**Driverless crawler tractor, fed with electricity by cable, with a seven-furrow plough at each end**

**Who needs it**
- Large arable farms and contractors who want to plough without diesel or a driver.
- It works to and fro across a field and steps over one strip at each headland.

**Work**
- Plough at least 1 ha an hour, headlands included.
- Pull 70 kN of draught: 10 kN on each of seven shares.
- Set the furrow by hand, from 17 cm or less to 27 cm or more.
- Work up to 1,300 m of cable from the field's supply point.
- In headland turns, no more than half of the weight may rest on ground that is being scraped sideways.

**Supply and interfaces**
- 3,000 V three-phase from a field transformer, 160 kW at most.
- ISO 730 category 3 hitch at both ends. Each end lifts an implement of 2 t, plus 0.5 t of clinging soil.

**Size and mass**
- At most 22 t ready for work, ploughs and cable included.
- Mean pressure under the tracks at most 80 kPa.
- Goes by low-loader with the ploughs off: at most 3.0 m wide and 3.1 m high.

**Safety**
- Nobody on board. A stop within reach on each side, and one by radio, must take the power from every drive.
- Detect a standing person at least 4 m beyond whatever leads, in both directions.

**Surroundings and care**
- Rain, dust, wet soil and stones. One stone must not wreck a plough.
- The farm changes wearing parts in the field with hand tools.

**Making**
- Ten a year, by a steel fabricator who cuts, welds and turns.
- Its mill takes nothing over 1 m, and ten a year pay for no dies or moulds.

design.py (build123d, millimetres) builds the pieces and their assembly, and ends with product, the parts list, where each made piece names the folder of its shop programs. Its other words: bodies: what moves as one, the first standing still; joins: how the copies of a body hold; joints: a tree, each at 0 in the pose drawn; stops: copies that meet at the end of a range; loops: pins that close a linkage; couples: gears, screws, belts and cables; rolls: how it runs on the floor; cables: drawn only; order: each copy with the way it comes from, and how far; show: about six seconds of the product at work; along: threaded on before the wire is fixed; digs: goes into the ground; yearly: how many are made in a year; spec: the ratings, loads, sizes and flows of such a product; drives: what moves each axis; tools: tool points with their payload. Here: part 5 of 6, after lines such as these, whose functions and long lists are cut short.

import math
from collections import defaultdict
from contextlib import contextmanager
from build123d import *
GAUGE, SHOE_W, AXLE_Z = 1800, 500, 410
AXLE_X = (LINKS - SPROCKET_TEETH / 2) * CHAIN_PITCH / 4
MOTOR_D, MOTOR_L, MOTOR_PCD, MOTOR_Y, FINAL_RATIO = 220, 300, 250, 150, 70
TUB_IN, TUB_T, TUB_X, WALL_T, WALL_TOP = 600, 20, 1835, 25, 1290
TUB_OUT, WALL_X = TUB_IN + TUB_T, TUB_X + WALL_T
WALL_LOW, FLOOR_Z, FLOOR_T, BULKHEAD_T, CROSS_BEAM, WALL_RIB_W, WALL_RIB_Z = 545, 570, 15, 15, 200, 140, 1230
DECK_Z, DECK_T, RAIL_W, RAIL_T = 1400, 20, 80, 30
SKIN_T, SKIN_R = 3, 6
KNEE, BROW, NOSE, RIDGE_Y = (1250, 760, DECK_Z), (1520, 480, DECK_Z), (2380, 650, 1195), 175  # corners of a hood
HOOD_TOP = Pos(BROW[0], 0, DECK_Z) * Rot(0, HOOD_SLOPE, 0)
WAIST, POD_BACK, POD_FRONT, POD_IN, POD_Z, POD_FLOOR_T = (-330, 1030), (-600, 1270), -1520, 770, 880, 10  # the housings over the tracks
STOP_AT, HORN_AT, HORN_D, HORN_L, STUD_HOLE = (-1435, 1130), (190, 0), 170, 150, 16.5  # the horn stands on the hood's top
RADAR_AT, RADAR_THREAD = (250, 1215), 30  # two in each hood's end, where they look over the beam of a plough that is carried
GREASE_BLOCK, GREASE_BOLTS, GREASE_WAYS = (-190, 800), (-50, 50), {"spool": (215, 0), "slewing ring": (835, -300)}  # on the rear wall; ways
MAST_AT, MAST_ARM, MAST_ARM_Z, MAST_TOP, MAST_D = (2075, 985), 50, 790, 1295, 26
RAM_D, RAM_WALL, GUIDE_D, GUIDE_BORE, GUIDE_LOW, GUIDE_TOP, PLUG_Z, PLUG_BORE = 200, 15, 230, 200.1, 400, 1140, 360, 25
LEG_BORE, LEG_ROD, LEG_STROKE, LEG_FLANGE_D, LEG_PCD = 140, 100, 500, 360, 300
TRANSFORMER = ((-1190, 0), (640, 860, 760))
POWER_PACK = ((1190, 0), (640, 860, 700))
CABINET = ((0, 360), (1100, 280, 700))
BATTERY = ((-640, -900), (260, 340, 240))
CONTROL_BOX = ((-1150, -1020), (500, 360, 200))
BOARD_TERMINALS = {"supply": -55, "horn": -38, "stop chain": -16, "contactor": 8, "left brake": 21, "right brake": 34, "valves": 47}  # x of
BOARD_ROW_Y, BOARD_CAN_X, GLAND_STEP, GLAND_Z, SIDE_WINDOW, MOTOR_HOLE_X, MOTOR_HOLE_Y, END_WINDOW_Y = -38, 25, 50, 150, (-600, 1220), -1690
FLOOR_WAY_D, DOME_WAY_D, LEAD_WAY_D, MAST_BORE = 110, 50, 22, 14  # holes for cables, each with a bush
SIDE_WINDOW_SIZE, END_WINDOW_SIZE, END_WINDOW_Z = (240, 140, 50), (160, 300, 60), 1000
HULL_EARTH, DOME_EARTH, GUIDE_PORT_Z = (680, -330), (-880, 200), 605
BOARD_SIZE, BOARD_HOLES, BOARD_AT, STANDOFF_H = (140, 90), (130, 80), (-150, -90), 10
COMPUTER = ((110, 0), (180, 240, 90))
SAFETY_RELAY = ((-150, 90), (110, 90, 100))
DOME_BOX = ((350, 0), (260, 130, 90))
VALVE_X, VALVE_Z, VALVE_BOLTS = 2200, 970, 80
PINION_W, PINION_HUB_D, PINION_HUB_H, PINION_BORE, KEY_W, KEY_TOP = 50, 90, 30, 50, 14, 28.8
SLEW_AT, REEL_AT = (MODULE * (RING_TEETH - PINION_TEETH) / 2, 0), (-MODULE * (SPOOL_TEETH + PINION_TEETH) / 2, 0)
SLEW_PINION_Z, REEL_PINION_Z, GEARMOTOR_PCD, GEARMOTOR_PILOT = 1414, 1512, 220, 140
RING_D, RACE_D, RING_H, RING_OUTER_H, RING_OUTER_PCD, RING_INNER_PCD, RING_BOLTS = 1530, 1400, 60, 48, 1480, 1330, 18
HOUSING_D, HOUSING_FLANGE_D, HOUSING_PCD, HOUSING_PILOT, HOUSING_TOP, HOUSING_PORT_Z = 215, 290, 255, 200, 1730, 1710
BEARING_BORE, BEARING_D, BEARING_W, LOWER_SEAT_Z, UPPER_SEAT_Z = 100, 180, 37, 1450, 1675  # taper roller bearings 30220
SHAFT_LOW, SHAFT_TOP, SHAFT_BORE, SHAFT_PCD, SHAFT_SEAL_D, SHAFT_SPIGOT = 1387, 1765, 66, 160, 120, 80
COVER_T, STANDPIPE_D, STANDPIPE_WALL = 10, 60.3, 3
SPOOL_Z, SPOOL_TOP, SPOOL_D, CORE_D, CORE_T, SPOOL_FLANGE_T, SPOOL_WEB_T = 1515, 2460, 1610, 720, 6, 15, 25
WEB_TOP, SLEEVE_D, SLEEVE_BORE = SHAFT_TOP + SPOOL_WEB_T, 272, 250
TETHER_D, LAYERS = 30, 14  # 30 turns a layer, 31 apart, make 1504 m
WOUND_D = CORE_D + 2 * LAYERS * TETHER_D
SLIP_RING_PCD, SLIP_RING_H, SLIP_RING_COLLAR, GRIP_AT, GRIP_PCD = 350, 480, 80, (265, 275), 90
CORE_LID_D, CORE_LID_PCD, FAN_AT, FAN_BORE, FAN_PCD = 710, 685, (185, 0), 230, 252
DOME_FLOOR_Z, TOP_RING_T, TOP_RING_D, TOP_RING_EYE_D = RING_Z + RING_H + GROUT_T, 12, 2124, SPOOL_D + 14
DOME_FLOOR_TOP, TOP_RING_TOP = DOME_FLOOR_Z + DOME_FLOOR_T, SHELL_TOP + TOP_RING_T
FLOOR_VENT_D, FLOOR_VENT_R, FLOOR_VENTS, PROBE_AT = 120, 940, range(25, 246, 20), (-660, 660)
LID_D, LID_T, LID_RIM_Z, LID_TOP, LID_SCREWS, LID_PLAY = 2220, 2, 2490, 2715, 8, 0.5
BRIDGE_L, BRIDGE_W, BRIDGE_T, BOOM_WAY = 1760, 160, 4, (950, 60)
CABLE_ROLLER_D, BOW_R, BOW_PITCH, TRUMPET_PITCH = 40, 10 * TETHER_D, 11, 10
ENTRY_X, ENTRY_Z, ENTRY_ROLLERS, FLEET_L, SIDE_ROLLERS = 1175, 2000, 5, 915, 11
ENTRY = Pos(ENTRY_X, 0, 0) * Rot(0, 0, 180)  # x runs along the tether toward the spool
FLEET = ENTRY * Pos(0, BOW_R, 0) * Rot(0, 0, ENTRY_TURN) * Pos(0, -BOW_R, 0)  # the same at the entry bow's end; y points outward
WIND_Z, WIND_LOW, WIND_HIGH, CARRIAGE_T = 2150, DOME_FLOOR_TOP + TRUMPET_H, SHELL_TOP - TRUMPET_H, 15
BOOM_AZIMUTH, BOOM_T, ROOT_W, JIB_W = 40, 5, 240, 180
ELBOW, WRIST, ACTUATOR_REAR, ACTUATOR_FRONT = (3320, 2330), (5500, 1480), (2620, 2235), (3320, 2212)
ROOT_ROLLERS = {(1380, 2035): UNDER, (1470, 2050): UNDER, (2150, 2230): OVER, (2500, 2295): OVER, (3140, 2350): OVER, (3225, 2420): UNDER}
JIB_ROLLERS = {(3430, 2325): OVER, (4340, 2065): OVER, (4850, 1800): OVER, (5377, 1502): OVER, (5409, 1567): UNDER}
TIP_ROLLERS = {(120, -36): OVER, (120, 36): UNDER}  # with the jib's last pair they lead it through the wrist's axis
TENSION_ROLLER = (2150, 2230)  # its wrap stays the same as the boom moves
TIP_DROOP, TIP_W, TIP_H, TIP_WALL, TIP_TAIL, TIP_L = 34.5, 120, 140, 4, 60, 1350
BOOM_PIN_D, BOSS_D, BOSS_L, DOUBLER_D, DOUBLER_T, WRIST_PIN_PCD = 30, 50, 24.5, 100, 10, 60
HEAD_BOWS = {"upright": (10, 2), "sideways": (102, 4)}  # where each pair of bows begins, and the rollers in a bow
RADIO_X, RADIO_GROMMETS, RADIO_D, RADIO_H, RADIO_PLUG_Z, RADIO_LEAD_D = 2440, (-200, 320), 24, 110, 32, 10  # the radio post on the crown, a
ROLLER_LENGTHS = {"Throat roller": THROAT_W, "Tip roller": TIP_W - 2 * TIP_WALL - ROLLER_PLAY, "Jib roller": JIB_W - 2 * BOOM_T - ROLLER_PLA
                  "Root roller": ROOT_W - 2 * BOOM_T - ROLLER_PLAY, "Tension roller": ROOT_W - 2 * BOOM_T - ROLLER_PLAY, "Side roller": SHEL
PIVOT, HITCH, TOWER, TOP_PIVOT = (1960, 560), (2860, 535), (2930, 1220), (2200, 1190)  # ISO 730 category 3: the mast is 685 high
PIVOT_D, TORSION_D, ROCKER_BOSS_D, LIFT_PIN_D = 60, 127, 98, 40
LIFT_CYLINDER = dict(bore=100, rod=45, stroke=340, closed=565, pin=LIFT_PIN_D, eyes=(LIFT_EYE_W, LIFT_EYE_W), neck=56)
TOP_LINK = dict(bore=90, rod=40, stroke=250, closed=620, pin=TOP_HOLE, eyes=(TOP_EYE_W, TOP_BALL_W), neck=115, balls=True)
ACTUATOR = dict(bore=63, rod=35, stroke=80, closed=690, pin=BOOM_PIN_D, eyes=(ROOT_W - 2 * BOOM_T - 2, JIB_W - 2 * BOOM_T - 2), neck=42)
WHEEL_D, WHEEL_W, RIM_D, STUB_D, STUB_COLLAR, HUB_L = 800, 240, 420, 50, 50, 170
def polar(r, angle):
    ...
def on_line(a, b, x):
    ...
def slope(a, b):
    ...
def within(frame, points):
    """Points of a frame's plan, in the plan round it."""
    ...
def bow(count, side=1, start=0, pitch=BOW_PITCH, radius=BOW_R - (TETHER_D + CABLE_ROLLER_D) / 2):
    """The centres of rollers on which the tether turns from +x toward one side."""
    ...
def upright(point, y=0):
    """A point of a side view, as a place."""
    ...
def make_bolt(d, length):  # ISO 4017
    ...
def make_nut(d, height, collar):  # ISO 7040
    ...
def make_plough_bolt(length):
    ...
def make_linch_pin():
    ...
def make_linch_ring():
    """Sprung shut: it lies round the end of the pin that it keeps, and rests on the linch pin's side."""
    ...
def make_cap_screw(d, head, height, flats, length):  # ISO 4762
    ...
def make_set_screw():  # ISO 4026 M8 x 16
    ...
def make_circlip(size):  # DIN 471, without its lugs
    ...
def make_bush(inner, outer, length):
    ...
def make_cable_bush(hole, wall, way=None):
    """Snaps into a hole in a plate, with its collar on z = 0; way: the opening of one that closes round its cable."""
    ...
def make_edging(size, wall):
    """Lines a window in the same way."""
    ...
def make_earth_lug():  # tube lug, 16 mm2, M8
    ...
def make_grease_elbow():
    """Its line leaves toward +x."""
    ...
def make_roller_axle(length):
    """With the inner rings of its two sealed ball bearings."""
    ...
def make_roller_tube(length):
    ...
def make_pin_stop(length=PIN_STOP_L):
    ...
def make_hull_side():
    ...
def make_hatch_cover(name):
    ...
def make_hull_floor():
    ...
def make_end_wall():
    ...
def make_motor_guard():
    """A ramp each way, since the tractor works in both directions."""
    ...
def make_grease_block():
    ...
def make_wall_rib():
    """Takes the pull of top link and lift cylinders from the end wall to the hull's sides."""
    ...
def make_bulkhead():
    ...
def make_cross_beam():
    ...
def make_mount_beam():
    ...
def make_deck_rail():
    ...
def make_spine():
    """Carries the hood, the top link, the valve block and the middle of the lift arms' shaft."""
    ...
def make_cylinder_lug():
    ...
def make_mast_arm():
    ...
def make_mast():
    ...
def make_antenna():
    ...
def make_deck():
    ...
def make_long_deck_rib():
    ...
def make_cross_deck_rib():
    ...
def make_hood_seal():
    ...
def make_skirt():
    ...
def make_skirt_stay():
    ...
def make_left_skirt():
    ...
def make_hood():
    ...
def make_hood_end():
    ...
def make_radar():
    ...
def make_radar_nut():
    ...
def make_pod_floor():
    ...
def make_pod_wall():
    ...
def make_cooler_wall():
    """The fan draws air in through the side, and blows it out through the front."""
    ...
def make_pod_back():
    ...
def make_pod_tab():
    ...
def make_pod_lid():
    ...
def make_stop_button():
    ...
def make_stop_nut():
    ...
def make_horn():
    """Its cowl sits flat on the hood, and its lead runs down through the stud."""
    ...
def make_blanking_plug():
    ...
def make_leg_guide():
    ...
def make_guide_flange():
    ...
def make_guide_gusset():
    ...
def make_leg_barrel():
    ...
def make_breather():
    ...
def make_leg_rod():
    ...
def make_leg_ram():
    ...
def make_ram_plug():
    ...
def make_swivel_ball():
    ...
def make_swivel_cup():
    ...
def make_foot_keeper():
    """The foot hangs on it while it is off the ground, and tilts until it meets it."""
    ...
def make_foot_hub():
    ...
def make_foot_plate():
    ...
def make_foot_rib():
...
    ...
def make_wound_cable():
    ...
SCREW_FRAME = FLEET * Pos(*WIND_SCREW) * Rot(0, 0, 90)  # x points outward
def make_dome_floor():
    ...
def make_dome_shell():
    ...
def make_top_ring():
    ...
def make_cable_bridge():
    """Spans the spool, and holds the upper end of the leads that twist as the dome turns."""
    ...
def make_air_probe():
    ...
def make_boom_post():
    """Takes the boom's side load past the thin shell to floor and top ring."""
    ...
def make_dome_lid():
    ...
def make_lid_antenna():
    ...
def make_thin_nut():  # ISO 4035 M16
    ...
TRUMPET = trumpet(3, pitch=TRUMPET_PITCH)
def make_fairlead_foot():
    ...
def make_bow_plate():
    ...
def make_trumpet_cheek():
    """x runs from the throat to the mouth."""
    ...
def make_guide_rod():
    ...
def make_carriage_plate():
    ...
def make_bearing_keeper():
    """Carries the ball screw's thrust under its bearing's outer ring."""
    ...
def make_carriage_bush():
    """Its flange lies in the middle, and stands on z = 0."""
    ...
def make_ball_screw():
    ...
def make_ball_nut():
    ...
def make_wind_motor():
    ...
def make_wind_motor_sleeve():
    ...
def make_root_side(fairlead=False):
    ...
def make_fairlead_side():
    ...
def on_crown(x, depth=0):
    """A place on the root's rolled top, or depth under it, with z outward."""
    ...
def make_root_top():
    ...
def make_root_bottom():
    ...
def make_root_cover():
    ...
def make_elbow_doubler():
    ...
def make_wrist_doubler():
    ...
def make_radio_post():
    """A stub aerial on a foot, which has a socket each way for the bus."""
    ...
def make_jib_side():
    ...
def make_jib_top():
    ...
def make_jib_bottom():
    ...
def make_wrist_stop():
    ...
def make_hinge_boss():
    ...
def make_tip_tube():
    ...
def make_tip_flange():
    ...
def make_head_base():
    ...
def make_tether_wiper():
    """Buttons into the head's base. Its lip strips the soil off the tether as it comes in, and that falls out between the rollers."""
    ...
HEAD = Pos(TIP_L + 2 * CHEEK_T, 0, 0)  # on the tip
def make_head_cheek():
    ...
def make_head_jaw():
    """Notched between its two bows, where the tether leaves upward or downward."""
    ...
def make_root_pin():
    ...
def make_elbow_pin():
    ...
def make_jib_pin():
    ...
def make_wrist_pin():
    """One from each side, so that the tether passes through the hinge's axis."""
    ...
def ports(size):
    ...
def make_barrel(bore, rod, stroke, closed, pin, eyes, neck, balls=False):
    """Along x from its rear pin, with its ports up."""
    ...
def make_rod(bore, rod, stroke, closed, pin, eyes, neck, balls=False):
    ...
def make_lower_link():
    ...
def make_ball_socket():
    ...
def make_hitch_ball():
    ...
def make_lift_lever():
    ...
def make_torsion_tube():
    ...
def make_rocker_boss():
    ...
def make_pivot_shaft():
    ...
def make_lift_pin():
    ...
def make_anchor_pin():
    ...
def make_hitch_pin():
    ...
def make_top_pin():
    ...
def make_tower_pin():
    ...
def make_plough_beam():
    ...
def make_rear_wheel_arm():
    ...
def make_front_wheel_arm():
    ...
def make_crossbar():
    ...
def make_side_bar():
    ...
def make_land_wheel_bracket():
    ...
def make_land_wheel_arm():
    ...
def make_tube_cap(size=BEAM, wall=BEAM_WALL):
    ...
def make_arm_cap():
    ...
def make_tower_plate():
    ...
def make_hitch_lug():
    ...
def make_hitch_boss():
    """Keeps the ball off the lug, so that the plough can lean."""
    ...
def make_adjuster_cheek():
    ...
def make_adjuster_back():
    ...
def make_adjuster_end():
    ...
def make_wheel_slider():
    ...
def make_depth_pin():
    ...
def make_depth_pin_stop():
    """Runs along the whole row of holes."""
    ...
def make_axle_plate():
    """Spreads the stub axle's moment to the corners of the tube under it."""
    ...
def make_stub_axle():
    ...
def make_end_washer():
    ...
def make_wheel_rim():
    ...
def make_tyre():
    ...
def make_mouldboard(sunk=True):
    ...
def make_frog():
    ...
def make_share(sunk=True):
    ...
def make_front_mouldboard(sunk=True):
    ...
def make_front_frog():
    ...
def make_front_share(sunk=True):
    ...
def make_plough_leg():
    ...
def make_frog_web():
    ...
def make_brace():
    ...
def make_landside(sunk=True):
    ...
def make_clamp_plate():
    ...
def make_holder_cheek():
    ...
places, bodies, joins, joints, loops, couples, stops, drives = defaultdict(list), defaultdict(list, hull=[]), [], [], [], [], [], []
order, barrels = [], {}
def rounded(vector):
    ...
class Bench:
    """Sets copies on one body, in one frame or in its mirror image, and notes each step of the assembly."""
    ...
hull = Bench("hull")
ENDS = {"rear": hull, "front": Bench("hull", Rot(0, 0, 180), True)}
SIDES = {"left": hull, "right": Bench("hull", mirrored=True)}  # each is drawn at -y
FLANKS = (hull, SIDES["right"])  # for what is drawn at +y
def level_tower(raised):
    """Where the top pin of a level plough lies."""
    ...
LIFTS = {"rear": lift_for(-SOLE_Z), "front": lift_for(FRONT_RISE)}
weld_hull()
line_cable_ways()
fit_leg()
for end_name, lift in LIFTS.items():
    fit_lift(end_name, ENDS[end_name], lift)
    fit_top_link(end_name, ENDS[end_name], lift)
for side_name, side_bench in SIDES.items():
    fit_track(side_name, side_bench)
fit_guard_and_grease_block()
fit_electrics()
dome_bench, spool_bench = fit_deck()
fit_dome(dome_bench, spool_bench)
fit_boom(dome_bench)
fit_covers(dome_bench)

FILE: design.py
# Rails
#   3 kV, three phases, 35 A: field transformer, yellow tether, slip ring in the spool's core, standpipe, switchgear (isolator, fuses, contactor), transformer.
#   480 V, 190 A: transformer to the drive cabinet, whose regenerative rectifier makes the 650 V link, and sends what the drives give when they brake back up the tether.
#   24 V, 80 A: supply in the drive cabinet, backed by the battery. Each on its own fuse and lead: control box 20 A, cooler 11 A, dome box 25 A, spool fan 8 A, valves 12 A.
# Loads
#   Track motors, 125 A and 250 A peak: one 250 A inverter each, 3 x 50 mm2; each resolver has its own lead to that inverter.
#   Pump 40 A, spool 15 A, slew 5 A: the three auxiliary inverters; one hybrid cable each carries phases, brake and encoder.
#   Level-wind 10 A and elbow actuator 15 A: their own drivers, on 24 V and CAN from the dome box. Tension roller and air probe: its inputs.
#   Radio post on the boom, the link to the field transformer: 24 V and CAN from the dome box. The bus runs on from it over the crown, and ends at the elbow actuator.
#   The dome's leads (24 V, CAN, stop, earth, radio antenna) hang up the axis from the standpipe to the bridge, and twist half a turn each way over 1.1 m.
#   Spool fan: a relay in the drive cabinet, through the slip ring's small rings. With over 70 C at the probe the computer cuts the power that the tracks may take.
#   Track brakes 2 A each, contactor coil, horn, and the relay of the valves' supply: the five outputs of the interface board.
#   Both valve blocks and the leg's valve: 24 V from that relay, and CAN from the navigation computer. Each reads the sensors of its cylinders.
#   Satellite antennas, radio and drive cabinet: the navigation computer.
# Stop
#   Both stop buttons, the radio stop and the four radars go to the safety controller. It opens safe torque off in the drive cabinet, the two contactors
#   in the dome box and the board's stop chain: every drive loses its power, the brakes close and the valves centre. The pilot core trips the field breaker.
#   The tracks run only while the leading plough's balls are no more than FRONT_RISE up, so that the radars see over its beam; the lift's sensors tell.

cables = []
ORANGE, DARK, PALE, COOLANT, EARTH = "orange rubber", "black rubber", "grey rubber", "blue rubber", "#9acd32 rubber"
DOME_BOX_X, DOME_BOX_Z = [DOME_BOX[0][0] + k * DOME_BOX[1][0] / 2 for k in (-1, 1)], TOP_RING_TOP + BRIDGE_T + 65  # its ends, and the height of its glands


def cable(d, finish, *corners, bend=4):
    """Straight runs between corners, bent over so many diameters. A corner is a point of the hull, or (bench, point)."""
    owners, points = zip(*[(c[0].body, Vector(c[0].point(*c[1]))) if isinstance(c[0], Bench) else ("hull", Vector(c)) for c in corners])
    runs = [b - a for a, b in zip(points, points[1:])]
    through = [(owners[0], points[0], runs[0])]
    for k, (before, after) in enumerate(zip(runs, runs[1:]), 1):
        setback = min(bend * d * max(0.1, math.tan(math.radians(before.get_angle(after) / 2))), 0.48 * before.length * (1 + (k == 1)), 0.48 * after.length * (1 + (k == len(runs) - 1)))
        through += [(owners[k], points[k] - before.normalized() * setback, before), (owners[k], points[k] + after.normalized() * setback, after)]
    through.append((owners[-1], points[-1], runs[-1]))
    cables.append({"d": d, "finish": finish, "through": [[body, rounded(point), rounded(way.normalized())] for body, point, way in through]})


def on(bench, *points):
    return [(bench, point) for point in points]


def lay_tether():
    dome, clear, arc = dome_bench, (CABLE_ROLLER_D + TETHER_D) / 2 + 1.7, BOW_R + 2
    jib, wind, tip = dome.at(body="elbow"), dome.at(body="level-wind"), dome.at(upright(WRIST) * Rot(0, TIP_DROOP, 0), "wrist")
    course = [(bench, *roller) for bench, rollers in ((dome, ROOT_ROLLERS), (jib, JIB_ROLLERS)) for roller in rollers.items()]
    del course[-2], course[len(ROOT_ROLLERS) - 1]  # it meets these two only as the boom moves
    line = [(ENTRY_X, ENTRY_Z), *[centre for _, centre, _ in course], WRIST]
    boom = [(bench.at(upright(centre) * Rot(0, -slope(before, after), 0)), (0, 0, way * clear)) for (bench, centre, way), before, after in zip(course, line, line[2:])]
    rise, turn = (bow(count, side, start + 6 * (side < 0), radius=arc) for (start, count), side in zip(HEAD_BOWS.values(), (1, -1)))
    head = [*[(x, 0, z) for x, z in rise], *[(x, y, on_line(*rise, x)[1]) for x, y in turn]]
    throat, r = TRUMPET[0][0], (WOUND_D + TETHER_D) / 2
    drum = [*within(FLEET, [(FLEET_L - throat, 0), *bow(8, -1, FLEET_L, radius=arc)]), polar(r + 4, 233), polar(r, 226)]
    cable(TETHER_D, "#f0c800 rubber", (8500, 4560, TETHER_D / 2), *on(tip.at(HEAD), *reversed(head)), (tip, (next(iter(TIP_ROLLERS))[0], 0, 1)), *reversed(boom),
          *on(dome, *[(*at, ENTRY_Z) for at in (*within(ENTRY, bow(ENTRY_ROLLERS, radius=arc)), *within(FLEET, [(throat, 0)]))]), *on(wind, *[(*at, WIND_Z) for at in drum]), bend=10)
    top, (x, z) = SPOOL_TOP - TETHER_D / 2 - 5, GRIP_AT
    helix = [(*polar(radius, azimuth), height) for radius, azimuth, height in (((CORE_D - TETHER_D) / 2, 258, top), (347, 230, top), (325, 195, top), (325, 160, top - 50), (325, 125, top - 160), (325, 90, top - 270), (325, 58, WEB_TOP + z + 25))]
    cable(TETHER_D, "#f0c800 rubber", *on(spool_bench, *helix, (x, 140, WEB_TOP + z), (x, 0, WEB_TOP + z)), bend=10)


def up_the_standpipe(at, z, d):
    """To a terminal in the slip ring's stack."""
    wall = Vector(at).normalized() * ((STANDPIPE_D - d) / 2 - STANDPIPE_WALL)
    return [(*at, z), (*at, WEB_TOP + SLIP_RING_COLLAR), (wall.X, wall.Y, WEB_TOP + SLIP_RING_COLLAR + 100)]


def up_the_axis(at, z, top):
    """Held at the standpipe's foot and at the bridge, and free to twist between them."""
    return [(*at, z), (hull.at(body="dome"), (*at, top))]


def lay_power():
    end, (x, y, z) = CABINET[1][0] / 2, (MOTOR_HOLE_X, MOTOR_HOLE_Y, AXLE_Z)
    face, front = CABINET[0][1] - CABINET[1][1] / 2, TRANSFORMER[0][0] + TRANSFORMER[1][0] / 2
    cable(28, "red rubber", (12, -face, 1225), *up_the_standpipe((12, 0), 1225, 28), bend=4.5)
    for side, d, finish in ((-1, 28, "red rubber"), (1, 40, ORANGE)):  # switchgear to transformer, transformer to drive cabinet
        cable(d, finish, (-end, side * 330, 1130), (front, side * 330, 1130))
    for side, level in ((-1, 960), (1, 900)):
        run = lambda dx, dy, dz: [(-end, 465, level + dz), (x + 140 * (side > 0) + dx, 465, level + dz), (x + dx, side * y + dy, level + dz)]
        cable(30, ORANGE, *run(0, 0, 0), (x, side * y, z), (x, side * 520, z), (-AXLE_X - MOTOR_D / 2, side * 520, z), bend=3.2)
        cable(8, "green rubber", *run(-35, 0, 25), (x - 35, side * y, z + 90), (x - 35, side * 255, z), (-AXLE_X, side * 255, z), (-AXLE_X, side * (GAUGE / 2 - MOTOR_Y - MOTOR_L - 95), z))
    cable(14, ORANGE, (end, 300, 1050), (720, 300, 1050), (720, -110, 1050), (SLEW_AT[0] + 50, -110, 1050))
    cable(16, ORANGE, (-end, 300, 1050), (-660, 300, 1050), (-660, -110, 1050), (REEL_AT[0] - 50, -110, 1050))
    cable(22, ORANGE, (end, 400, 1105), (770, 400, 1105), (770, 0, 1105), (910, 0, 1105))
    cable(10, DARK, (-end, 470, 1200), (-640, 470, 1200), (-640, 800, 1200), (-1050, 800, 1105), (-1050, 1010, 1105))  # fan and coolant pump
    cable(16, DARK, (-end, 250, 1190), (-620, 250, 1190), (-620, -900, 1190), (-620, -900, 1120))  # battery
    cable(8, DARK, (3, face, 1255), *up_the_standpipe((3, 20), 1255, 8))
    cable(8, DARK, *on(spool_bench, (*polar(240, -20), WEB_TOP + 400), (*polar(240, -20), WEB_TOP + 490), (*FAN_AT, WEB_TOP + 520), (*FAN_AT, SPOOL_TOP + CORE_T - 95)))
    cable(13, DARK, (-9, face, 1215), *up_the_axis((-9, -12), 1215, DOME_BOX_Z), (dome_bench, (DOME_BOX_X[0], -30, DOME_BOX_Z)))
    for sign in (-1, 1):  # valve blocks
        z, x, y = 1180, VALVE_X + 35, END_WINDOW_Y - 30
        cable(9, DARK, (sign * end, 445, z), (sign * 1760, 445, z), (sign * 1760, 445, 930), (sign * 1760, y, 930), (sign * x, y, 930), (sign * x, 120, 930))
    cable(7, DARK, (end, 480, 1070), (1440, 480, 1070), (1440, 250, 1070))  # the leg's valve


def lay_coolant():
    """From the cooler through the drive cabinet, both track motors and the transformer, and back."""
    x, y = MOTOR_HOLE_X, MOTOR_HOLE_Y
    inlet_at = lambda r, along: (polar(r, 135)[0] - AXLE_X, along, AXLE_Z + polar(r, 135)[1])
    high = inlet_at(160, 0)[2]
    port = lambda side, dx: [(x + dx, side * (y + 28), 700), (x + dx, side * (y + 28), high), (x + dx, side * (520 - 2 * dx), high), *[inlet_at(r, side * (520 - 2 * dx)) for r in (160, MOTOR_D / 2)]]
    cable(14, COOLANT, (-750, 1080, 1250), (-580, 1080, 1250), (-580, 560, 1250), (-480, 560, 1250), (-480, 500, 1250))
    cable(14, COOLANT, (-550, 465, 840), (x + 22, 465, 840), (x + 22, y + 28, 840), *port(1, 22))
    cable(14, COOLANT, *reversed(port(1, -22)), (x - 22, y + 28, 790), (x - 22, -y - 28, 790), *port(-1, -22))
    inlet, outlet = (TRANSFORMER[0][0] + k * TRANSFORMER[1][0] / 2 for k in (-1, 1))
    cable(14, COOLANT, *reversed(port(-1, 22)), (x + 22, -y - 28, 1040), (x + 22, 200, 1040), (inlet, 200, 1040))
    cable(14, COOLANT, (outlet, 390, 1000), (-745, 390, 1000), (-745, 390, 1255), (-690, 520, 1255), (-690, 1170, 1255), (-750, 1170, 1255))


def lay_controls():
    box = hull.at(Pos(*CONTROL_BOX[0], POD_Z))
    wall, board_z, lanes = CONTROL_BOX[1][1] / 2, 12 + STANDOFF_H + 6, iter(range(32))

    def terminal(name):
        x, y = BOARD_AT[0] + BOARD_TERMINALS[name] + 2.5, BOARD_AT[1] + BOARD_ROW_Y
        return on(box, (x, y, board_z), (x, y - 36, board_z), (x, y - 36, GLAND_Z))

    def plug(unit, dx):
        (x, y), (_, _, height) = unit
        return on(box, (x + dx, y, 12 + height), (x + dx, y, GLAND_Z))

    def leave(start, gland, shift=0):
        x = (gland - 4) * GLAND_STEP + shift
        return [*start, *on(box, (x, wall - 40, GLAND_Z), (x, wall + 40, GLAND_Z))]

    def inboard(start, gland, shift=0):
        """Through a gland, over the battery and through the hull's side; gives the corners, and x and z of the lane."""
        k, corners = next(lanes), leave(start, gland, shift)
        x, z = SIDE_WINDOW[0] - 100 + 9 * (k % 8), SIDE_WINDOW[1] - 20 + 10 * (k // 8)
        gx, gy, _ = box.point(*corners[-1][1])
        return [*corners, (gx, gy, z), (x, gy, z)], x, z

    def forward(start, gland, shift, level):
        corners, x, z = inboard(start, gland, shift)
        return [*corners, (x, -465, z), (x, -465, level), (MOTOR_HOLE_X - 35, -465, level)]

    def rearward(start, gland, shift, level):
        """Along the hull's side, under the cabinet's hatch."""
        corners, x, z = inboard(start, gland, shift)
        return [*corners, (x, -550, z), (x, -550, level), (620, -550, level), (720, -465, level)]

    cable(5, PALE, *terminal("stop chain"), *reversed(plug(SAFETY_RELAY, 0)))
    can = (BOARD_AT[0] + BOARD_CAN_X - 5, BOARD_AT[1] - BOARD_ROW_Y)
    cable(5, "violet rubber", *on(box, (*can, board_z), (can[0], can[1] + 35, board_z), (can[0], can[1] + 35, GLAND_Z)), *reversed(plug(COMPUTER, -70)))
    for start, shift in ((terminal("supply"), -8), (plug(SAFETY_RELAY, 20), 0), (plug(COMPUTER, -50), 8)):
        corners = leave(start, 1, shift)
        gx, gy, _ = box.point(*corners[-1][1])
        cable(7, DARK, *corners, (gx, gy, 1170), (-720 + shift, -960, 1170), (-720 + shift, -960, 1120))
    button = lambda side: [(STOP_AT[0], side * 810, 1280), (STOP_AT[0], side * STOP_AT[1], 1280), (STOP_AT[0], side * STOP_AT[1], DECK_Z - 47)]
    cable(6, "yellow rubber", *leave(plug(SAFETY_RELAY, -40), 0, -5), (-1355, -800, 1280), *button(-1))
    corners, x, z = inboard(plug(SAFETY_RELAY, -20), 0, 5)
    cable(6, "yellow rubber", *corners, (x, 810, z), *button(1))
    for start, gland, shift, y in ((terminal("contactor"), 3, 0, -440), (plug(SAFETY_RELAY, 40), 6, -5, 400), (plug(COMPUTER, -30), 6, 5, 420), (terminal("valves"), 4, -8, 380)):  # coil, safe torque off, Ethernet, relay
        corners, x, z = inboard(start, gland, shift)
        cable(7, PALE, *corners, (x, y, z), (-CABINET[1][0] / 2, y, z))
    for side, name in ((-1, "left brake"), (1, "right brake")):
        x, y, z = MOTOR_HOLE_X - 35, side * (MOTOR_HOLE_Y - 20), AXLE_Z + 60
        cable(6, PALE, *forward(terminal(name), 2, 5 * side, 1090 + 5 * side), (x, y, 1090), (x, y, z + 55), (x, side * 235, z), (-AXLE_X, side * 235, z),
              (-AXLE_X, side * (GAUGE / 2 - MOTOR_Y - MOTOR_L - 70), z))
    valves = lambda end: [(end * 1720, -END_WINDOW_Y, 1120), (end * (VALVE_X + 60), -END_WINDOW_Y, 1120), (end * (VALVE_X + 60), -END_WINDOW_Y, VALVE_Z + 40), (end * (VALVE_X + 60), -120, VALVE_Z + 40)]
    cable(7, "violet rubber", *forward(plug(COMPUTER, 60), 4, 0, 1120), *valves(-1))
    cable(7, "violet rubber", *rearward(plug(COMPUTER, 70), 4, 8, 820), (1720, -465, 820), (1720, -465, 1120), *valves(1))
    cable(7, "violet rubber", *rearward(plug(COMPUTER, -10), 5, 8, 810), (1290, -465, 810), (1290, -465, 1070), (1290, -100, 1070), (1390, -100, 1070), (1390, -50, 1070))  # the leg's valve
    stud = hull.at(HOOD_TOP * Pos(*HORN_AT))
    x, y, z = stud.point(0, 0, -110)
    cable(6, PALE, *rearward(terminal("horn"), 5, 0, 800), (x - 40, -465, 800), (x - 40, -465, z), (x, -300, z), (x, y, z), (stud, (0, 0, -16)))
    for side in (-1, 1):
        x, y, level = WALL_X + 40, side * (END_WINDOW_Y + 50), 785 + 4 * side
        cable(5, DARK, *rearward(plug(COMPUTER, 20 + 10 * side), 7, 5 * side, level), (1680, -465, level), (1680, y, 910), (x, y, 910), (x, side * 560, 910), (MAST_AT[0], side * 560, MAST_ARM_Z),
              (MAST_AT[0], side * MAST_AT[1], MAST_ARM_Z), (MAST_AT[0], side * MAST_AT[1], MAST_TOP - 18), bend=3.2)
        level, x, y, z = 766 + 4 * side, NOSE[0] - 60, side * (END_WINDOW_Y + 40), END_WINDOW_Z + 100 + 4 * side
        radar = lambda end: [(end * 1750, -465, z), (end * 1750, y, z), (end * x, y, z), (end * x, side * RADAR_AT[0], RADAR_AT[1]), (end * (NOSE[0] - SKIN_T / 2 - 18), side * RADAR_AT[0], RADAR_AT[1])]
        cable(6, "yellow rubber", *forward(plug(SAFETY_RELAY, 10 * side), 3, 8 * side, z)[:-1], *radar(-1))
        cable(6, "yellow rubber", *rearward(plug(SAFETY_RELAY, 30 * side), 7, 11 * side, level), (1750, -465, level), *radar(1))
    for k, (start, d, finish, at) in enumerate(((plug(COMPUTER, 50), 7, "violet rubber", (-17, -1)), (plug(SAFETY_RELAY, 48), 7, "yellow rubber", (-15, 8)), (plug(COMPUTER, 80), 5, DARK, (-7, 2)))):
        corners, x, z = inboard(start, 8, 9 * (k - 1))
        level, y = 1262 - 12 * k, -140
        end = (0, 0, LID_TOP - 14) if d == 5 else (DOME_BOX_X[0], 25 * k, DOME_BOX_Z)  # the radio antenna, or the dome box
        cable(d, finish, *corners, (x, -300, z), (x, y, level), (-200, y, level), (-100, at[1], level), *up_the_axis(at, level, DOME_BOX_Z), (dome_bench, end))


def lay_dome():
    """From the dome box to the level-wind, the probe, the tension roller, the radio post and the elbow actuator."""
    dome, (x, _), (_, width, _), z = dome_bench, *DOME_BOX, DOME_BOX_Z
    motor = dome.at(SCREW_FRAME * Pos(0, 0, TOP_RING_TOP + 40))
    cable(9, DARK, *on(dome, (x, -width / 2, z), (x, -200, z)), *on(motor, (-330, 0, 0), (-230, 0, 0)))
    cable(5, PALE, *on(dome, (x, width / 2, z), (x, 200, z), (*PROBE_AT, z), (*PROBE_AT, TOP_RING_TOP + 45)))
    down = lambda dy, low: on(dome, (DOME_BOX_X[1], 30 + dy, z), (BOOM_WAY[0], BOOM_WAY[1] + dy, z), (BOOM_WAY[0], BOOM_WAY[1] + dy, low), (1150, 95 + dy, low))
    cable(5, PALE, *down(8, 2380), *on(dome, (TENSION_ROLLER[0], 103, 2380), (TENSION_ROLLER[0], 110, TENSION_ROLLER[1] + CABLE_ROLLER_D / 2)))
    cable(9, DARK, *down(-8, 2400), *on(dome, (2690, 87, 2400)), *on(barrels["actuator"], (72, 87, 0), (72, 0.575 * ACTUATOR["bore"], 0)))
    near, far = (dome.at(on_crown(RADIO_X + x)) for x in RADIO_GROMMETS)
    post, socket_x = dome.at(on_crown(RADIO_X)), RADIO_D + 10
    cable(RADIO_LEAD_D, DARK, *on(dome, (DOME_BOX_X[1], 10, z), (BOOM_WAY[0] + 12, BOOM_WAY[1], z), (BOOM_WAY[0] + 12, BOOM_WAY[1], 2420), (1150, 70, 2420), (2100, 70, 2440)),
          *on(near, (0, 0, -75), (0, 0, RADIO_PLUG_Z)), *on(post, (-socket_x - 50, 0, RADIO_PLUG_Z), (-socket_x, 0, RADIO_PLUG_Z)), bend=3.2)
    cable(RADIO_LEAD_D, DARK, *on(post, (socket_x, 0, RADIO_PLUG_Z), (socket_x + 90, 0, RADIO_PLUG_Z)), *on(far, (0, 0, RADIO_PLUG_Z), (0, 0, -70), (0, -87, -70)),
          *on(barrels["actuator"], (120, -87, 0), (120, -0.575 * ACTUATOR["bore"], 0)), bend=3.2)


def lay_earth():
    """From the switchgear's earth bar to the hull, and past the slewing ring to the dome. The tether's own earth core ends on its ring."""
    end, (x, y), lug_z = CABINET[1][0] / 2, HULL_EARTH, FLOOR_Z + 4.5
    cable(7, EARTH, (end, y, 640), (end + 45, y, 640), (end + 45, y, lug_z), (x - 34, y, lug_z), bend=3.2)
    (x, y), lug_z = DOME_EARTH, TOP_RING_TOP + 4.5
    cable(7, EARTH, (-70, CABINET[1][1] / 2 - CABINET[0][1], 1200), (-70, 15, 1200), *up_the_axis((-8, 15), 1200, DOME_BOX_Z + 20),
          *on(dome_bench, (x + 300, y, DOME_BOX_Z + 20), (x + 90, y, lug_z), (x + 34, y, lug_z)))


def lay_grease_lines():
    """From the block under the rear hood to the leg's guide, the spool's bearings and the slewing ring."""
    (sx, sy), (rx, ry), neck, port = *GREASE_WAYS.values(), HOUSING_D / 2 + 8, GUIDE_D / 2 + 8
    rim = Vector(rx, ry).normalized() * RING_D / 2
    ends = (lambda z: [(660, -485, z), (660, -485, 660), (660, 0, 660), (port, 0, 660), (port, 0, GUIDE_PORT_Z + 16)],
            lambda z: [(700, -485, z), (700, -485, 1230), (700, -130, 1230), (sx, -130, 1230), (sx, sy, 1230), (sx, sy, DECK_Z + 45), (neck, 0, DECK_Z + 45), (neck, 0, HOUSING_PORT_Z - 16)],
            lambda z: [(rx, -485, z), (rx, -485, 1300), (rx, ry, 1300), (rx, ry, DECK_Z + 30), (rim.X, rim.Y, DECK_Z + 30)])
    for k, end in enumerate(ends):
        x, y, z = WALL_X + 14, GREASE_BLOCK[0] + 25 * (k - 1), 865 + 9 * k
        cable(6, DARK, (x, y, GREASE_BLOCK[1] + 20), (x, y, z), (1790, y, z), (1790, -485, z), *end(z), bend=3.2)


def lay_hoses():
    manifold, y = POWER_PACK[0][0] + 200, END_WINDOW_Y
    for k in (-1, 1):  # pressure and return; bore and rod side
        z, x = 1000 + 25 * k, VALVE_X + 55 + 25 * k
        cable(20, DARK, (manifold + 80, y + 25, z), (x, y + 25, z), (x, 120, z))
        low = 780 + 15 * k  # under the cabinet's hatch
        cable(20, DARK, (manifold, 250, z), (manifold, 465, z), (manifold - 250, 465, low), (720, 465, low), (620, 550, low), (-620, 550, low), (-720, 465, low), (-1500, 465, low), (-1790, 465, z), (-1790, y + 25, z), (-x, y + 25, z), (-x, 120, z), bend=3.2)
        cable(16, DARK, (manifold, 100 + 60 * k, 1090), (manifold, 100 + 60 * k, 1320), (860, 165 * k, 1320), (860, 165 * k, 1170), (600, 165 * k, 1135), (270, 165 * k, GUIDE_TOP + 15), (*polar(LEG_FLANGE_D / 2, 30 * k), GUIDE_TOP + 15))
    cable(5, PALE, (manifold, 200, 1090), (manifold, 200, 1300), (850, 195, 1300), (850, 195, GUIDE_TOP + 15), (200, 195, GUIDE_TOP + 15), (*polar(LEG_FLANGE_D / 2, 55), GUIDE_TOP + 15))  # the leg's sensor
    for name, end in ENDS.items():
        for k in range(2):
            def port(cylinder, size, rise):
                x = ports(size)[k]
                return on(barrels[f"{name} {cylinder}"], (x, 0, 0.575 * size["bore"] + rise), (x, 0, 0.575 * size["bore"] + 12))

            for side, hand in ((-1, "left"), (1, "right")):
                x, z = VALVE_X + 95, VALVE_Z + 20 - 60 * k
                cable(12, DARK, *on(end, (x, side * 120, z), (x, side * 280, z)), *port(f"{hand} cylinder", LIFT_CYLINDER, (65, 135)[k]))  # the rod side's hose has slack for the barrel's swing
            y = 110 * (2 * k - 1)
            cable(14, DARK, *on(end, (VALVE_X + 110, y / 2, VALVE_Z), (2480, y / 2, VALVE_Z)), (barrels[f"{name} top link"], (360, y, 170)), *port("top link", TOP_LINK, 150), bend=7)
        for side, hand in ((-1, "left"), (1, "right")):  # the cylinders' sensors
            x, z, r = VALVE_X + 7, VALVE_Z + 90, 0.575 * LIFT_CYLINDER["bore"]
            cable(5, PALE, *on(end, (x, side * 120, z), (x, side * 260, z)), *on(barrels[f"{name} {hand} cylinder"], (170, -side * (r + 50), 0), (170, -side * r, 0)))
        r = 0.575 * TOP_LINK["bore"]
        cable(5, PALE, *on(end, (VALVE_X + 110, 0, VALVE_Z), (2420, 0, VALVE_Z), (2560, -40, VALVE_Z - 40), (2620, -r - 45, VALVE_Z + 90)),
              *on(barrels[f"{name} top link"], (340, -r - 45, -10), (270, -r - 45, 0), (270, -r, 0)))  # hangs in a loop, which the top link takes up as it rises


lay_tether()
lay_power()
lay_coolant()
lay_controls()
lay_dome()
lay_earth()
lay_grease_lines()
lay_hoses()

ROLL, HEADLAND_LIFT, HEADLAND_ELBOW = 1500, 28, 15
RETURN_AZIMUTH = 5  # on the way back, one working width nearer the laid tether, the boom picks it up ahead of the carried plough
IN_THE_SOIL = ("Share", "Front share", "Mouldboard", "Front mouldboard", "Frog", "Front frog", "Frog web", "Plough leg", "Landside", "Plough bolt M12x40", "Plough bolt M12x70", "Nut M12")


def plough_at(end, raised):
    """The top link keeps the plough level as the lift moves."""
    return {f"{end} lift": raised - LIFTS[end], f"{end} top link rod": math.dist(TOP_PIVOT, level_tower(raised)) - math.dist(TOP_PIVOT, level_tower(LIFTS[end]))}


def gauge_wheels(end):
    return {f"{end} {which} wheel": -math.degrees(2 * ROLL / WHEEL_D) for which in ("furrow", "land")}


def copies(piece, shape):
    return [place * shape for place in places[piece]]


if __name__ == "__main__":
    assembly = Compound(children=[
        *copies("Hull floor", make_hull_floor()),  # Hull floor
        *copies("Hull side", make_hull_side()),  # Hull side
        *copies("End wall", make_end_wall()),  # End wall
        *copies("Wall rib", make_wall_rib()),  # Wall rib
        *copies("Bulkhead", make_bulkhead()),  # Bulkhead
        *copies("Cross beam", make_cross_beam()),  # Cross beam
        *copies("Mount beam", make_mount_beam()),  # Mount beam
        *copies("Deck rail", make_deck_rail()),  # Deck rail
        *copies("Spine", make_spine()),  # Spine
        *copies("Cylinder lug", make_cylinder_lug()),  # Cylinder lug
        *copies("Mast arm", make_mast_arm()),  # Mast arm
        *copies("Mast", make_mast()),  # Mast
        *copies("Deck", make_deck()),  # Deck
        *copies("Long deck rib", make_long_deck_rib()),  # Long deck rib
        *copies("Cross deck rib", make_cross_deck_rib()),  # Cross deck rib
        *copies("Motor guard", make_motor_guard()),  # Motor guard
        *copies("Hood seal", make_hood_seal()),  # Hood seal
        *copies("Right skirt", make_skirt()),  # Right skirt
        *copies("Left skirt", make_left_skirt()),  # Left skirt
        *copies("Skirt stay", make_skirt_stay()),  # Skirt stay
        *copies("Cabinet hatch", make_hatch_cover("Cabinet")),  # Cabinet hatch
        *copies("Pump hatch", make_hatch_cover("Pump")),  # Pump hatch
        *copies("Cooler wall", make_cooler_wall()),  # Cooler wall
        *copies("Hood", make_hood()),  # Hood
        *copies("Hood end", make_hood_end()),  # Hood end
        *copies("Housing floor", make_pod_floor()),  # Housing floor
        *copies("Housing wall", make_pod_wall()),  # Housing wall
        *copies("Housing back", make_pod_back()),  # Housing back
        *copies("Housing tab", make_pod_tab()),  # Housing tab
        *copies("Housing lid", make_pod_lid()),  # Housing lid
        *copies("Satellite antenna", make_antenna()),  # Satellite antenna
        *copies("Stop button", make_stop_button()),  # Stop button
        *copies("Stop button nut", make_stop_nut()),  # Stop button nut
        *copies("Horn", make_horn()),  # Horn
        *copies("Blanking plug", make_blanking_plug()),  # Blanking plug
        *copies("Radar", make_radar()),  # Radar
        *copies("Radar nut", make_radar_nut()),  # Radar nut
        *copies("Grease block", make_grease_block()),  # Grease block
        *copies("Grease elbow", make_grease_elbow()),  # Grease elbow
        *copies("Leg guide", make_leg_guide()),  # Leg guide
        *copies("Guide flange", make_guide_flange()),  # Guide flange
        *copies("Guide gusset", make_guide_gusset()),  # Guide gusset
        *copies("Leg cylinder barrel", make_leg_barrel()),  # Leg cylinder barrel
        *copies("Breather", make_breather()),  # Breather
        *copies("Leg cylinder rod", make_leg_rod()),  # Leg cylinder rod
        *copies("Leg ram", make_leg_ram()),  # Leg ram
        *copies("Ram plug", make_ram_plug()),  # Ram plug
        *copies("Swivel ball", make_swivel_ball()),  # Swivel ball
        *copies("Swivel cup", make_swivel_cup()),  # Swivel cup
        *copies("Foot keeper", make_foot_keeper()),  # Foot keeper
        *copies("Foot hub", make_foot_hub()),  # Foot hub
        *copies("Foot plate", make_foot_plate()),  # Foot plate
        *copies("Foot rib", make_foot_rib()),  # Foot rib
        *copies("Frame inner side", make_frame_inner_side()),  # Frame inner side
        *copies("Frame outer side", make_frame_outer_side()),  # Frame outer side
        *copies("Frame web", make_frame_web()),  # Frame web
        *copies("Fork rib", make_fork_rib()),  # Fork rib
        *copies("Drive cowl", make_drive_cowl()),  # Drive cowl
        *copies("Frame roof", make_frame_roof()),  # Frame roof
        *copies("Carrier ear", make_carrier_ear()),  # Carrier ear
        *copies("Guard stay", make_guard_stay()),  # Guard stay
        *copies("Left track guard", make_left_track_guard()),  # Left track guard
        *copies("Right track guard", make_right_track_guard()),  # Right track guard
        *copies("Outrigger", make_outrigger()),  # Outrigger
        *copies("Mount flange", make_mount_flange()),  # Mount flange
        *copies("Idler yoke", make_idler_yoke()),  # Idler yoke
        *copies("Track adjuster", make_track_adjuster()),  # Track adjuster
        *copies("Idler axle", make_idler_axle()),  # Idler axle
        *copies("Idler wheel", make_idler_wheel()),  # Idler wheel
        *copies("Track roller shaft", make_roller_shaft()),  # Track roller shaft
        *copies("Track roller shell", make_roller_shell()),  # Track roller shell
        *copies("Track", make_track()),  # Track
        *copies("Sprocket", make_sprocket()),  # Sprocket
        *copies("Final drive spindle", make_drive_spindle()),  # Final drive spindle
        *copies("Final drive hub", make_drive_hub()),  # Final drive hub
        *copies("Final drive sun shaft", make_drive_sun_shaft()),  # Final drive sun shaft
        *copies("Track motor stator", make_track_motor()),  # Track motor stator
        *copies("Track motor rotor", make_track_rotor()),  # Track motor rotor
        *copies("Track brake", make_track_brake()),  # Track brake
        *copies("Transformer", make_unit(TRANSFORMER, 12)),  # Transformer
        *copies("Power pack", make_power_pack()),  # Power pack
        *copies("Drive cabinet", make_cabinet(1, 12)),  # Drive cabinet
        *copies("Switchgear cabinet", make_cabinet(-1, 6)),  # Switchgear cabinet
        *copies("Cooler", make_cooler()),  # Cooler
        *copies("Battery", make_unit(BATTERY, 8)),  # Battery
        *copies("Control box", make_control_box()),  # Control box
        *copies("Control box lid", make_control_box_lid()),  # Control box lid
        *copies("Navigation computer", make_unit(COMPUTER, 6, 12)),  # Navigation computer
        *copies("Safety controller", make_unit(SAFETY_RELAY, 6)),  # Safety controller
        *copies("Dome box", make_unit(DOME_BOX, 6)),  # Dome box
        *copies("Air probe", make_air_probe()),  # Air probe
        *copies("Dome cable bush", make_cable_bush(DOME_WAY_D, TOP_RING_T)),  # Dome cable bush
        *copies("Bridge cable bush", make_cable_bush(DOME_WAY_D, BRIDGE_T)),  # Bridge cable bush
        *copies("Mast cable bush", make_cable_bush(MAST_BORE, 4, 11)),  # Mast cable bush
        *copies("Side edging", make_edging(SIDE_WINDOW_SIZE, TUB_T)),  # Side edging
        *copies("End edging", make_edging(END_WINDOW_SIZE, WALL_T)),  # End edging
        *copies("Lead grommet", make_cable_bush(LEAD_WAY_D, DECK_T, 6.2)),  # Lead grommet
        *copies("Earth lug", make_earth_lug()),  # Earth lug
        *copies("Tether grip", make_tether_grip()),  # Tether grip
        *copies("Floor cable bush", make_cable_bush(FLOOR_WAY_D, FLOOR_T)),  # Floor cable bush
        *copies("Board spacer", make_bush(3.2, 6, STANDOFF_H)),  # Board spacer
        *copies("Interface board", make_interface_board()),  # Interface board
        *copies("Valve block", make_valve_block()),  # Valve block
        *copies("Deck grout", make_deck_grout()),  # Deck grout
        *copies("Floor grout", make_floor_grout()),  # Floor grout
        *copies("Slewing ring outer", make_slewing_outer_ring()),  # Slewing ring outer
        *copies("Slewing ring inner", make_slewing_inner_ring()),  # Slewing ring inner
        *copies("Slew gear motor case", make_gear_motor(620)),  # Slew gear motor case
        *copies("Slew gear motor shaft", make_output_shaft(SLEW_PINION_Z)),  # Slew gear motor shaft
        *copies("Spool gear motor case", make_gear_motor(700)),  # Spool gear motor case
        *copies("Spool gear motor shaft", make_output_shaft(REEL_PINION_Z - PINION_W - PINION_HUB_H)),  # Spool gear motor shaft
        *copies("Pinion", make_pinion()),  # Pinion
        *copies("Spool gear", make_spool_gear()),  # Spool gear

        *copies("Bearing housing", make_bearing_housing()),  # Bearing housing
        *copies("Bearing cover", make_bearing_cover()),  # Bearing cover
        *copies("Standpipe", make_standpipe()),  # Standpipe
        *copies("Spool bearing cup", make_bearing_cup()),  # Spool bearing cup
        *copies("Spool bearing cone", make_bearing_cone()),  # Spool bearing cone
        *copies("Shaft seal", make_bush(SHAFT_SEAL_D, BEARING_D, 13)),  # Shaft seal
        *copies("Spool shaft", make_spool_shaft()),  # Spool shaft
        *copies("Lock nut", make_lock_nut()),  # Lock nut
        *copies("Slip ring case", make_slip_ring_case()),  # Slip ring case
        *copies("Slip ring stack", make_slip_ring_stack()),  # Slip ring stack
        *copies("Spool lower flange", make_spool_lower_flange()),  # Spool lower flange
        *copies("Spool core", make_spool_core()),  # Spool core
        *copies("Spool web", make_spool_web()),  # Spool web
        *copies("Spool upper flange", make_spool_upper_flange()),  # Spool upper flange
        *copies("Spool sleeve", make_spool_sleeve()),  # Spool sleeve
        *copies("Spool baffle", make_spool_baffle()),  # Spool baffle
        *copies("Core lid", make_core_lid()),  # Core lid
        *copies("Spool fan", make_spool_fan()),  # Spool fan
        *copies("Wound cable", make_wound_cable()),  # Wound cable
        *copies("Dome floor", make_dome_floor()),  # Dome floor
        *copies("Dome shell", make_dome_shell()),  # Dome shell
        *copies("Top ring", make_top_ring()),  # Top ring
        *copies("Boom post", make_boom_post()),  # Boom post
        *copies("Cable bridge", make_cable_bridge()),  # Cable bridge
        *copies("Dome lid", make_dome_lid()),  # Dome lid
        *copies("Radio antenna", make_lid_antenna()),  # Radio antenna
        *copies("Guide rod", make_guide_rod()),  # Guide rod
        *copies("Carriage plate", make_carriage_plate()),  # Carriage plate
        *copies("Trumpet cheek", make_trumpet_cheek()),  # Trumpet cheek
        *copies("Fairlead foot", make_fairlead_foot()),  # Fairlead foot
        *copies("Bow plate", make_bow_plate()),  # Bow plate
        *copies("Bearing keeper", make_bearing_keeper()),  # Bearing keeper
        *copies("Carriage bush", make_carriage_bush()),  # Carriage bush
        *copies("Ball screw", make_ball_screw()),  # Ball screw
        *copies("Ball nut", make_ball_nut()),  # Ball nut
        *copies("Screw bearing outer", make_bush(24.5, 40, 12)),  # Screw bearing outer
        *copies("Screw bearing inner", make_bush(17, 24.4, 12)),  # Screw bearing inner
        *copies("Level-wind motor case", make_wind_motor()),  # Level-wind motor case
        *copies("Level-wind motor sleeve", make_wind_motor_sleeve()),  # Level-wind motor sleeve
        *copies("Root side", make_root_side()),  # Root side
        *copies("Fairlead side", make_fairlead_side()),  # Fairlead side
        *copies("Root top", make_root_top()),  # Root top
        *copies("Root bottom", make_root_bottom()),  # Root bottom
        *copies("Root cover", make_root_cover()),  # Root cover
        *copies("Elbow doubler", make_elbow_doubler()),  # Elbow doubler
        *copies("Radio post", make_radio_post()),  # Radio post
        *copies("Boom grommet", make_cable_bush(LEAD_WAY_D, BOOM_T, RADIO_LEAD_D + 0.2)),  # Boom grommet
        *copies("Jib side", make_jib_side()),  # Jib side
        *copies("Jib top", make_jib_top()),  # Jib top
        *copies("Jib bottom", make_jib_bottom()),  # Jib bottom
        *copies("Wrist stop", make_wrist_stop()),  # Wrist stop
        *copies("Wrist doubler", make_wrist_doubler()),  # Wrist doubler
        *copies("Hinge boss", make_hinge_boss()),  # Hinge boss
        *copies("Hinge bush", make_bush(BOOM_PIN_D, 34.06, 20)),  # Hinge bush
        *copies("Tip tube", make_tip_tube()),  # Tip tube
        *copies("Tip flange", make_tip_flange()),  # Tip flange
        *copies("Head base", make_head_base()),  # Head base
        *copies("Head cheek", make_head_cheek()),  # Head cheek
        *copies("Head jaw", make_head_jaw()),  # Head jaw
        *copies("Tether wiper", make_tether_wiper()),  # Tether wiper
        *copies("Throat roller", make_roller_tube(ROLLER_LENGTHS["Throat roller"])),  # Throat roller
        *copies("Throat roller axle", make_roller_axle(ROLLER_LENGTHS["Throat roller"])),  # Throat roller axle
        *copies("Tip roller", make_roller_tube(ROLLER_LENGTHS["Tip roller"])),  # Tip roller
        *copies("Tip roller axle", make_roller_axle(ROLLER_LENGTHS["Tip roller"])),  # Tip roller axle
        *copies("Jib roller", make_roller_tube(ROLLER_LENGTHS["Jib roller"])),  # Jib roller
        *copies("Jib roller axle", make_roller_axle(ROLLER_LENGTHS["Jib roller"])),  # Jib roller axle
        *copies("Root roller", make_roller_tube(ROLLER_LENGTHS["Root roller"])),  # Root roller
        *copies("Root roller axle", make_roller_axle(ROLLER_LENGTHS["Root roller"])),  # Root roller axle
        *copies("Tension roller", make_roller_tube(ROLLER_LENGTHS["Tension roller"])),  # Tension roller
        *copies("Tension roller axle", make_roller_axle(ROLLER_LENGTHS["Tension roller"])),  # Tension roller axle
        *copies("Side roller", make_roller_tube(ROLLER_LENGTHS["Side roller"])),  # Side roller
        *copies("Side roller axle", make_roller_axle(ROLLER_LENGTHS["Side roller"])),  # Side roller axle
        *copies("Root pin", make_root_pin()),  # Root pin
        *copies("Jib pin", make_jib_pin()),  # Jib pin
        *copies("Elbow pin", make_elbow_pin()),  # Elbow pin
        *copies("Wrist pin", make_wrist_pin()),  # Wrist pin
        *copies("Lift pin", make_lift_pin()),  # Lift pin
        *copies("Anchor pin", make_anchor_pin()),  # Anchor pin
        *copies("Hitch pin", make_hitch_pin()),  # Hitch pin
        *copies("Top pin", make_top_pin()),  # Top pin
        *copies("Tower pin", make_tower_pin()),  # Tower pin
        *copies("Elbow actuator barrel", make_barrel(**ACTUATOR)),  # Elbow actuator barrel
        *copies("Elbow actuator rod", make_rod(**ACTUATOR)),  # Elbow actuator rod
        *copies("Lift cylinder barrel", make_barrel(**LIFT_CYLINDER)),  # Lift cylinder barrel
        *copies("Lift cylinder rod", make_rod(**LIFT_CYLINDER)),  # Lift cylinder rod
        *copies("Top link barrel", make_barrel(**TOP_LINK)),  # Top link barrel
        *copies("Top link rod", make_rod(**TOP_LINK)),  # Top link rod
        *copies("Lower link", make_lower_link()),  # Lower link
        *copies("Ball socket", make_ball_socket()),  # Ball socket
        *copies("Hitch ball", make_hitch_ball()),  # Hitch ball
        *copies("Lift lever", make_lift_lever()),  # Lift lever
        *copies("Torsion tube", make_torsion_tube()),  # Torsion tube
        *copies("Rocker boss", make_rocker_boss()),  # Rocker boss
        *copies("Pivot bush", make_bush(PIVOT_D, 65.08, 40)),  # Pivot bush
        *copies("Pivot shaft", make_pivot_shaft()),  # Pivot shaft
        *copies("Plough beam", make_plough_beam()),  # Plough beam
        *copies("Rear wheel arm", make_rear_wheel_arm()),  # Rear wheel arm
        *copies("Front wheel arm", make_front_wheel_arm()),  # Front wheel arm
        *copies("Crossbar", make_crossbar()),  # Crossbar
        *copies("Side bar", make_side_bar()),  # Side bar
        *copies("Land wheel bracket", make_land_wheel_bracket()),  # Land wheel bracket
        *copies("Land wheel arm", make_land_wheel_arm()),  # Land wheel arm
        *copies("Arm cap", make_arm_cap()),  # Arm cap
        *copies("Tube cap", make_tube_cap()),  # Tube cap
        *copies("Tower plate", make_tower_plate()),  # Tower plate
        *copies("Hitch lug", make_hitch_lug()),  # Hitch lug
        *copies("Hitch boss", make_hitch_boss()),  # Hitch boss
        *copies("Pin stop", make_pin_stop()),  # Pin stop
        *copies("Adjuster cheek", make_adjuster_cheek()),  # Adjuster cheek
        *copies("Adjuster back", make_adjuster_back()),  # Adjuster back
        *copies("Adjuster end", make_adjuster_end()),  # Adjuster end
        *copies("Depth pin stop", make_depth_pin_stop()),  # Depth pin stop
        *copies("Wheel slider", make_wheel_slider()),  # Wheel slider
        *copies("Depth pin", make_depth_pin()),  # Depth pin
        *copies("Axle plate", make_axle_plate()),  # Axle plate
        *copies("Stub axle", make_stub_axle()),  # Stub axle
        *copies("End washer", make_end_washer()),  # End washer
        *copies("Wheel rim", make_wheel_rim()),  # Wheel rim
        *copies("Tyre", make_tyre()),  # Tyre
        *copies("Clamp plate", make_clamp_plate()),  # Clamp plate
        *copies("Holder cheek", make_holder_cheek()),  # Holder cheek
        *copies("Plough leg", make_plough_leg()),  # Plough leg
        *copies("Frog web", make_frog_web()),  # Frog web
        *copies("Brace", make_brace()),  # Brace
        *copies("Frog", make_frog()),  # Frog
        *copies("Mouldboard", make_mouldboard()),  # Mouldboard
        *copies("Share", make_share()),  # Share
        *copies("Front frog", make_front_frog()),  # Front frog
        *copies("Front mouldboard", make_front_mouldboard()),  # Front mouldboard
        *copies("Front share", make_front_share()),  # Front share
        *copies("Landside", make_landside()),  # Landside
        *copies("Bolt M6x12, nylon patch", make_bolt(6, 12)),  # Bolt M6x12, nylon patch
        *copies("Bolt M6x16, thread lock", make_bolt(6, 16)),  # Bolt M6x16, thread lock
        *copies("Bolt M6x35, thread lock", make_bolt(6, 35)),  # Bolt M6x35, thread lock
        *copies("Bolt M8x12, thread lock", make_bolt(8, 12)),  # Bolt M8x12, thread lock
        *copies("Bolt M8x16, thread lock", make_bolt(8, 16)),  # Bolt M8x16, thread lock
        *copies("Bolt M8x20, thread lock", make_bolt(8, 20)),  # Bolt M8x20, thread lock
        *copies("Bolt M8x25, thread lock", make_bolt(8, 25)),  # Bolt M8x25, thread lock
        *copies("Bolt M8x30, thread lock", make_bolt(8, 30)),  # Bolt M8x30, thread lock
        *copies("Bolt M12x20, thread lock", make_bolt(12, 20)),  # Bolt M12x20, thread lock
        *copies("Bolt M12x25, thread lock", make_bolt(12, 25)),  # Bolt M12x25, thread lock
        *copies("Bolt M12x30, thread lock", make_bolt(12, 30)),  # Bolt M12x30, thread lock
        *copies("Bolt M12x35, thread lock", make_bolt(12, 35)),  # Bolt M12x35, thread lock
        *copies("Bolt M16x30, thread lock", make_bolt(16, 30)),  # Bolt M16x30, thread lock
        *copies("Bolt M16x45, thread lock", make_bolt(16, 45)),  # Bolt M16x45, thread lock
        *copies("Bolt M16x70", make_bolt(16, 70)),  # Bolt M16x70
        *copies("Bolt M16x150", make_bolt(16, 150)),  # Bolt M16x150
        *copies("Bolt M20x50, thread lock", make_bolt(20, 50)),  # Bolt M20x50, thread lock
        *copies("Bolt M20x60", make_bolt(20, 60)),  # Bolt M20x60
        *copies("Bolt M20x100", make_bolt(20, 100)),  # Bolt M20x100
        *copies("Bolt M20x220", make_bolt(20, 220)),  # Bolt M20x220
        *copies("Bolt M24x45, thread lock", make_bolt(24, 45)),  # Bolt M24x45, thread lock
        *copies("Bolt M24x160, thread lock", make_bolt(24, 160)),  # Bolt M24x160, thread lock
        *copies("Shear bolt M16x90", make_bolt(16, 90)),  # Shear bolt M16x90
        *copies("Nut M20", make_nut(20, 18, 6)),  # Nut M20
        *copies("Nut M16", make_nut(16, 14.8, 4.8)),  # Nut M16
        *copies("Nut M12", make_nut(12, 10.8, 3.6)),  # Nut M12
        *copies("Thin nut", make_thin_nut()),  # Thin nut
        *copies("Plough bolt M12x40", make_plough_bolt(40)),  # Plough bolt M12x40
        *copies("Plough bolt M12x70", make_plough_bolt(70)),  # Plough bolt M12x70
        *copies("Set screw, thread lock", make_set_screw()),  # Set screw, thread lock
        *copies("Cap screw M12x35", make_cap_screw(12, 18, 12, 10, 35)),  # Cap screw M12x35
        *copies("Cap screw M6x25", make_cap_screw(6, 10, 6, 5, 25)),  # Cap screw M6x25
        *copies("Cap screw M3x20", make_cap_screw(3, 5.5, 3, 2.5, 20)),  # Cap screw M3x20
        *copies("Circlip 30", make_circlip(30)),  # Circlip 30
        *copies("Circlip 32", make_circlip(32)),  # Circlip 32
        *copies("Circlip 40", make_circlip(40)),  # Circlip 40
        *copies("Linch pin", make_linch_pin()),  # Linch pin
        *copies("Linch pin ring", make_linch_ring()),  # Linch pin ring
    ])

BLUE, NAVY, BLACK, GREY, DUSTY, STEEL, ZINC = "#0a64a6 paint", "#123a63 paint", "#1e2226 paint", "#b5ad9b paint", "#8f7d64 paint", "bright steel", "zinc steel"
SLATE, EARTHY = "#474a46 paint", "#6a5c49 paint"
WEAR, C45, CRMO = "wear steel 450 HB", "steel C45", "alloy steel 42CrMo4"
